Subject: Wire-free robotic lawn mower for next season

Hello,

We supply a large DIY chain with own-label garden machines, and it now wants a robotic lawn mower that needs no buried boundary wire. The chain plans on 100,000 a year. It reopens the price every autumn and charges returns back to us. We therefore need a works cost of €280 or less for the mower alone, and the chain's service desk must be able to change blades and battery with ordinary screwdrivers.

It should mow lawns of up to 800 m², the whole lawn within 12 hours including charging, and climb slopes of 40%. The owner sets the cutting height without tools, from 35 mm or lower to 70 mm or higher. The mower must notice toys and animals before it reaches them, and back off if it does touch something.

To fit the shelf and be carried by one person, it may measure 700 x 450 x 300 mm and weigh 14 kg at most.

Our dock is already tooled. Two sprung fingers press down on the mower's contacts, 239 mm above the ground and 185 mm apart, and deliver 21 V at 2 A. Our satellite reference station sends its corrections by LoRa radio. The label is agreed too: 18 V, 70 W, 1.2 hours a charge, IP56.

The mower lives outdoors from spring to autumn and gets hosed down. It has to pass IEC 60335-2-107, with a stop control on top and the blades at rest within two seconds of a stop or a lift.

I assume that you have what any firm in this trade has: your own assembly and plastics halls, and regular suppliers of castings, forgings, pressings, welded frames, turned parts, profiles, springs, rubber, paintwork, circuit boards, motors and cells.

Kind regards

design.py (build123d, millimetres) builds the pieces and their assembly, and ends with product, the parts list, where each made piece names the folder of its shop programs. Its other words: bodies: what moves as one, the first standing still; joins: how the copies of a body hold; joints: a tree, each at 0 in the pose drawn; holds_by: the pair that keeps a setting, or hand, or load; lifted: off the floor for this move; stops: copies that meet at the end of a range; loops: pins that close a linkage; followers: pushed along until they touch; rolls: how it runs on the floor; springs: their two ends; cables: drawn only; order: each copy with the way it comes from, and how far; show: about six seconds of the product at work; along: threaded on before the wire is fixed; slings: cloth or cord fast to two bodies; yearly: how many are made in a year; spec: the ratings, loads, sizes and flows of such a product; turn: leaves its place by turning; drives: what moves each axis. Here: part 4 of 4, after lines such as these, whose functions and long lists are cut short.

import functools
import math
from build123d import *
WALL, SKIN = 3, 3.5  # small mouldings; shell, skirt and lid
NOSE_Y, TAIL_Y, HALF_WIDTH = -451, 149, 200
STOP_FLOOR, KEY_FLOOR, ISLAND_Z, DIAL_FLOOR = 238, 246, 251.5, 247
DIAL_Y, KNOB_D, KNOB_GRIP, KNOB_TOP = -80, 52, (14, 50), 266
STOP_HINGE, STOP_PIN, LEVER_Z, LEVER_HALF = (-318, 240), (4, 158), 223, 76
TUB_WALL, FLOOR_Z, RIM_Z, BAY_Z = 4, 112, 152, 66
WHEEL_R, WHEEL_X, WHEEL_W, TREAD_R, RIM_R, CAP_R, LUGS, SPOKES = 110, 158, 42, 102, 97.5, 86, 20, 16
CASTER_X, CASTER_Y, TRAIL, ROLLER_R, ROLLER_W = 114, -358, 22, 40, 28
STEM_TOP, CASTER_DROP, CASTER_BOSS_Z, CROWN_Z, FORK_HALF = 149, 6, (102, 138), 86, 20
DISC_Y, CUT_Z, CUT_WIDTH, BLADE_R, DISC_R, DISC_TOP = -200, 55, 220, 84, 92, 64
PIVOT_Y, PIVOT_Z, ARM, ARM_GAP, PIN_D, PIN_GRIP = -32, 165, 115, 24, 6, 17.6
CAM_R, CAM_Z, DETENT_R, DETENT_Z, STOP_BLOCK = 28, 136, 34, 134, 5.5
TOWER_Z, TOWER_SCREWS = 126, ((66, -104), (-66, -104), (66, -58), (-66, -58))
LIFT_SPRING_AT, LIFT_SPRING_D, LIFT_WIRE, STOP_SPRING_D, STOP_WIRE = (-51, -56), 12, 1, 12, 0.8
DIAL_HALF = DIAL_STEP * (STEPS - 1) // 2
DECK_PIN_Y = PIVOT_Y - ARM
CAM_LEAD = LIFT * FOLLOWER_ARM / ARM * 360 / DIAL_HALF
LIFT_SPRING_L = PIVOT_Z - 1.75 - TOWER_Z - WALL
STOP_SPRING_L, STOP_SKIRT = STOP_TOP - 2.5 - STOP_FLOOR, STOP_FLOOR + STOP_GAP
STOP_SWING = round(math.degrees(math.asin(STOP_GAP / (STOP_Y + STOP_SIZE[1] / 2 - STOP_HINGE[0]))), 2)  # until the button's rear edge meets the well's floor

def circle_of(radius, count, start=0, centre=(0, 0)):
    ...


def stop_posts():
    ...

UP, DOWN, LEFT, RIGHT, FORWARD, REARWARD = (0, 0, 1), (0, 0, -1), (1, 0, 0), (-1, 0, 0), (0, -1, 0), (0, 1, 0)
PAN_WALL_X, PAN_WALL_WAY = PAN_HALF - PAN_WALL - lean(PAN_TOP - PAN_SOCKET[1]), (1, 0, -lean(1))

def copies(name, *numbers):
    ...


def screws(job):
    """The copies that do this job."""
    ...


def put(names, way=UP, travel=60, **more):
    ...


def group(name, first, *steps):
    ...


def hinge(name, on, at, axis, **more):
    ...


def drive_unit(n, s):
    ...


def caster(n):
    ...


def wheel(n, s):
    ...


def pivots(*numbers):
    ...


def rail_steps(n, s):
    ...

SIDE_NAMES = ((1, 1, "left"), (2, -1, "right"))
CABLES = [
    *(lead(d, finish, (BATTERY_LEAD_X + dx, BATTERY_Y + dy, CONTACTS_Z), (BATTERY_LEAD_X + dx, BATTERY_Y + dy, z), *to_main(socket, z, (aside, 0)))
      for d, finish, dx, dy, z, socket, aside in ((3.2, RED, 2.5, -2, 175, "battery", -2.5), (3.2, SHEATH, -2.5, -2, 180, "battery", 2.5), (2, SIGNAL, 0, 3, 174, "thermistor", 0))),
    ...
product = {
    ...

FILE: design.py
    "joints": [
        *(hinge(f"{side} wheel", "frame", (s * WHEEL_X, 0, WHEEL_R), LEFT) for _, s, side in SIDE_NAMES),
        # a caster drops when the nose is lifted, and its magnet leaves the Hall sensor
        *({**hinge(f"{side} caster", "frame", (s * CASTER_X, CASTER_Y, FLOOR_Z), UP), "type": "turn-slide", "range": {"slide": [-CASTER_DROP, 0], "turn": [-180, 180]},
           "lifted": True, "holds_by": "load"} for _, s, side in SIDE_NAMES),
        *(hinge(f"{side} roller", f"{side} caster", (s * CASTER_X, CASTER_Y + TRAIL, ROLLER_R), LEFT) for _, s, side in SIDE_NAMES),
        hinge("dial", "frame", (0, DIAL_Y, CAM_Z), DOWN, range=[-DIAL_HALF, DIAL_HALF], holds_by=["Plunger ball-1", "Height cam-1"]),
        {**hinge("detent", "frame", (-DETENT_R - 1, DIAL_Y, DETENT_Z), RIGHT), "type": "slide", "range": [0, 1]},
        # the follower only rests on the helical ramp, under the deck's weight, and lifts off it over a stone: no thread holds it
        {**hinge("follower", "dial", (0, DIAL_Y, PIVOT_Z), UP, range=[-DIAL_HALF - 4, DIAL_HALF + 4], lifts_off=True), "type": "screw", "pitch": CAM_LEAD},
        hinge("lower arm", "frame", (0, PIVOT_Y, PIVOT_Z), RIGHT),
        hinge("upper arm", "frame", (0, PIVOT_Y, PIVOT_Z + ARM_GAP), RIGHT),
        hinge("deck", "lower arm", (0, DECK_PIN_Y, PIVOT_Z), LEFT),
        hinge("disc", "deck", (0, DISC_Y, DISC_TOP), UP),
        *(hinge(f"blade {n + 1}", "disc", (x, y, CUT_Z), UP, holds_by="load") for n, (x, y) in enumerate(circle_of(BLADE_R, 3, 0, (0, DISC_Y)))),
        hinge("stop", "frame", (0, *STOP_HINGE), RIGHT, range=[0, STOP_SWING]),
    ],
    "stops": [
        *({"joint": "dial", "at": at, "between": ["Height cam-1", "Lift tower-1"]} for at in (-DIAL_HALF, DIAL_HALF)),
        {"joint": "stop", "at": 0, "between": ["Stop lever-1", "Top cover-1"]},
        {"joint": "stop", "at": STOP_SWING, "between": ["Stop button-1", "Top cover-1"]},
    ],
    "loops": [
        {"between": ["upper arm", "deck"], "at": [0, DECK_PIN_Y, PIVOT_Z + ARM_GAP], "axis": list(LEFT)},
        {"between": ["follower", "lower arm"], "type": "slot", "along": list(LEFT), "at": [CAM_R, DIAL_Y, PIVOT_Z], "axis": list(UP)},
    ],
    "followers": [{"joint": "detent", "between": ["Plunger ball-1", "Height cam-1"], "toward": -1}],
    "springs": [
        {"copy": "Lift spring-1", "from": ["frame", [*LIFT_SPRING_AT, TOWER_Z + WALL]], "to": ["lower arm", [*LIFT_SPRING_AT, TOWER_Z + WALL + LIFT_SPRING_L]]},
        *({"copy": f"Stop spring-{n + 1}", "from": ["frame", [x, y, STOP_FLOOR]], "to": ["stop", [x, y, STOP_FLOOR + STOP_SPRING_L]]} for n, (x, y) in enumerate(stop_posts())),
    ],
    "slings": [["Bellows-1", "frame", "deck"]],  # a rubber bellows, clamped at both lips, that folds and is never taut
    "drives": [
        *({"joint": f"{side} wheel", "by": [f"Drive gearbox-{n}", f"Drive shaft-{n}"], "rated": 4.5, "peak": 9, "speed": 240} for n, _, side in SIDE_NAMES),
        {"joint": "disc", "by": ["Blade motor-1", "Blade motor shaft-1"], "rated": 0.3, "peak": 0.6, "speed": 15000},
    ],
    "rolls": {"along": list(FORWARD), "wheels": [["left wheel", "Tyre-1"], ["right wheel", "Tyre-2"], ["left roller", "Caster roller-1"], ["right roller", "Caster roller-2"]]},
    # Rails: 18 V (15 to 21) from the pack by its socket, the red and black leads, a 15 A fuse and the main switch, 16 A peak; its thermistor has a lead of its own.
    #   The main switch is a 50 A MOSFET: the first key turns it on, and the controller holds it until that key is pressed long or the pack runs low. Off and undocked, no rail is live.
    #   Charging, 21 V 2 A from the dock: contacts, 5 A fuse, clamp, a MOSFET, shunt and blocking diode. The controller closes the MOSFET only from 0 to 45 C, until the current fades.
    #   5 V 3 A: step-down converter on the main board, fed by a diode each from pack and dock, so the dock starts the controller when the pack is flat.
    #   3.3 V 0.5 A: a regulator each on the main and the vision board. 3.3 V 2 A for the compute module: converter on the vision board.
    # Wheel motors (1.7 A, 3.4 A peak) and blade motor (4.5 A, 9 A peak): three BTN8982 half-bridges each, which brake them too; black phase cable, grey Hall cable.
    # Wheel brakes, 18 V 2 W each: springs shut them, and a MOSFET on the main board frees them only while the wheels drive. Their cores run in the grey Hall cables.
    # Stop button: two Hall switches on the panel board, by the panel cable, each of which holds its line low only while its own magnet is near. A press, a lost magnet or
    #   any broken wire holds the inputs of all three bridges low through their gates, which brakes the motors; the controller then stays stopped until the keys restart it.
    # Lift and bump: three Hall boards, wired to the vision board and on by the link cable; a broken wire reads as lifted or bumped. Both casters down for 0.25 s brake
    #   the blade through the same gates. One caster may hang over a hollow: the controller times that, and stops for it or for a tilt.
    # The Hall switches answer to a south pole on their marked face: the stop magnets are set south pole up, the caster magnets north pole up, the bump magnet south pole down.
    # Outside the sealed tub, the panel board lies in its own sealed pan, camera and depth sensor are sealed units, and the Hall boards are lacquered and have sealed plugs.
    # Camera (USB), depth sensor (5 V) and the three antennas: vision board, by their own cables. Keys, display, rain electrodes: panel board. Loudspeaker: amplifier on the main board.
    "cables": CABLES,
    "order": [
        {"put": ["Tub-1"]},
        put(copies("Caster bush", 1, 2), UP, 30), put(copies("Caster bush", 3, 4), DOWN, 30), group("speaker", "Speaker-1", put("Speaker gasket-1", DOWN, 10)),
        put("@speaker", UP, 100), put(["Breather-1", "Battery socket-1"], UP, 100), put(screws("speaker") + screws("socket"), UP, 100),
        *drive_unit(1, 1), *drive_unit(2, -1),
        put("Bellows-1", UP, 90), put("Bellows ring-1", UP, 45), put(screws("ring"), UP, 50),
        group("cutter", "Motor cup-1", put("Motor O-ring-1", UP, 120), put(["Blade motor-1", "Blade motor shaft-1"], UP, 140), put(copies("Motor screw", 1, 2, 3, 4), DOWN, 30)),
        put("@cutter", UP, 110),
        group("tower", "Lift tower-1", put(["Plunger body-1", "Plunger ball-1"], RIGHT, 45)),
        put("@tower", UP, 90), put(screws("tower"), UP, 90),
        group("cam", "Height cam-1", put("Dial shaft-1", UP, 45), put("Shaft O-ring-1", UP, 45), put("Shaft O-ring-2", UP, 25), put("Large clip-3", REARWARD, 20)),
        put("@cam", UP, 90), put("Lift spring-1", UP, 80),
        put("Lift arm-1", UP, 115), *pivots(1, 2, 5, 6), put("Cam follower-1", UP, 40), put("Follower pin-1", LEFT, 30), put("Small clip-11", UP, 50),
        put("Lift arm-2", UP, 90), *pivots(3, 4, 7, 8),
        put("Main board-1", UP, 30), put(screws("main"), UP, 30),
        group("vision", "Vision board-1", put("Compute module-1", UP, 10), put("Thermal pad-1", UP, 10), put("Heat sink-1", UP, 10), put(screws("sink"), DOWN, 20)),
        put("@vision", UP, 50), put(screws("vision"), UP, 50),
        *caster(1), *caster(2),
        put(copies("Hall board", 1, 2, 3), UP, 50), put(screws("hall"), UP, 50),
        group("lid", "Lid-1", put("Antenna-1", DOWN, 60), put("Ground plane-1", DOWN, 50), put(screws("antenna"), DOWN, 50), put(copies("Grommet", 1, 2), UP, 20), put("Lid seal-1", DOWN, 15)),
        put("@lid", UP, 120), put(screws("lid"), UP, 100), put(copies("Arch liner", 1, 2), UP, 90), put(screws("liner"), UP, 100),
        group("battery", "Battery-1", put("Battery pad-1", UP, 10)), put("@battery", DOWN, 100),
        group("hatch", "Battery hatch-1", put("Hatch gasket-1", UP, 10)),
        put("@hatch", DOWN, 30), put(screws("hatch"), DOWN, 30),
        put(copies("Rubber post", 1, 2, 3, 4), UP, 60), put(copies("Post screw", 1, 2, 3, 4), DOWN, 30),
        group("bumper", "Skirt-1", put("Bump magnet-1", UP, 25)),
        put("@bumper", UP, 200), put(copies("Post screw", 5, 6, 7, 8), UP, 60),
        put("Shell-1", UP, 130),
        group("top", "Top cover-1",
              put(["Left insert-1", "Right insert-1", "Badge-1", "Key panel-1", *copies("Rain electrode", 1, 2)], UP, 70), put("Display lens-1", UP, 20),
              put("Key mat-1", DOWN, 30),
              group("panel", "Panel board-1", put("Display-1", UP, 15)),
              put("@panel", DOWN, 40), put(screws("panel"), DOWN, 40),
              group("pan", "Panel pan-1", put("Panel socket-1", [-v for v in PAN_WALL_WAY], 25), put("Socket nut-1", PAN_WALL_WAY, 25), put("Pan gasket-1", UP, 10)),
              put("@pan", DOWN, 50), put(screws("pan"), DOWN, 50),
              group("lever", "Stop lever-1", put(copies("Stop magnet", 1, 2), UP, 10)),
              put("@lever", DOWN, 60), put("Stop pin-1", LEFT, 165), *rail_steps(1, 1), *rail_steps(2, -1),
              put(copies("Stop spring", 1, 2), UP, 30), put("Stop button-1", UP, 35), put(screws("stop"), DOWN, 40),
              group("optics", "Bezel-1", put("Sensor window-1", FORWARD, 45),
                    group("sensors", "Optics bracket-1", put(["Camera-1", "Depth sensor-1"], FORWARD, 20), put(copies("Module screw", 1, 2, 3, 4), REARWARD, 15)),
                    put("@sensors", REARWARD, 30), put(screws("bracket"), REARWARD, 20)),
              put("@optics", FORWARD, 70), put(screws("bezel"), DOWN, 60)),
        put("@top", UP, 90), put(screws("body"), DOWN, 130), put("Knob-1", UP, 30),
        *wheel(1, 1), *wheel(2, -1),
        put("Disc hub-1", DOWN, 40), put("Set screw-1", LEFT, 30), put("Blade shield-1", DOWN, 50), put(screws("shield"), DOWN, 40),
        group("disc", "Cutting disc-1", put(copies("Blade insert", 1, 2, 3), UP, 15), put(copies("Blade", 1, 2, 3), DOWN, 15), put(copies("Blade screw", 1, 2, 3), DOWN, 20)),
        put("@disc", DOWN, 40), put(copies("Disc screw", 1, 2, 3, 4), DOWN, 30),
    ],
    "show": [
        {"move": {"dial": 150}, "seconds": 1},
        {"move": {"dial": -90}, "seconds": 1},
        {"move": {"roll": 500, "disc": -3600}, "seconds": 2.5, "steady": True},
        {"move": {"roll": 300, "left caster.turn": 180, "right caster.turn": -180, "left wheel": 156, "right wheel": 156, "disc": -5400}, "seconds": 1.2},
        {"move": {"stop": STOP_SWING}, "seconds": 0.4},
        {"move": {"stop": 0}, "seconds": 0.4},
    ],
    "spec": {"size": [2 * HALF_WIDTH, TAIL_Y - NOSE_Y, KNOB_TOP], "grams": 12000, "volts": 18, "watts": 70, "ip": 56, "run_hours": 1.2},
}
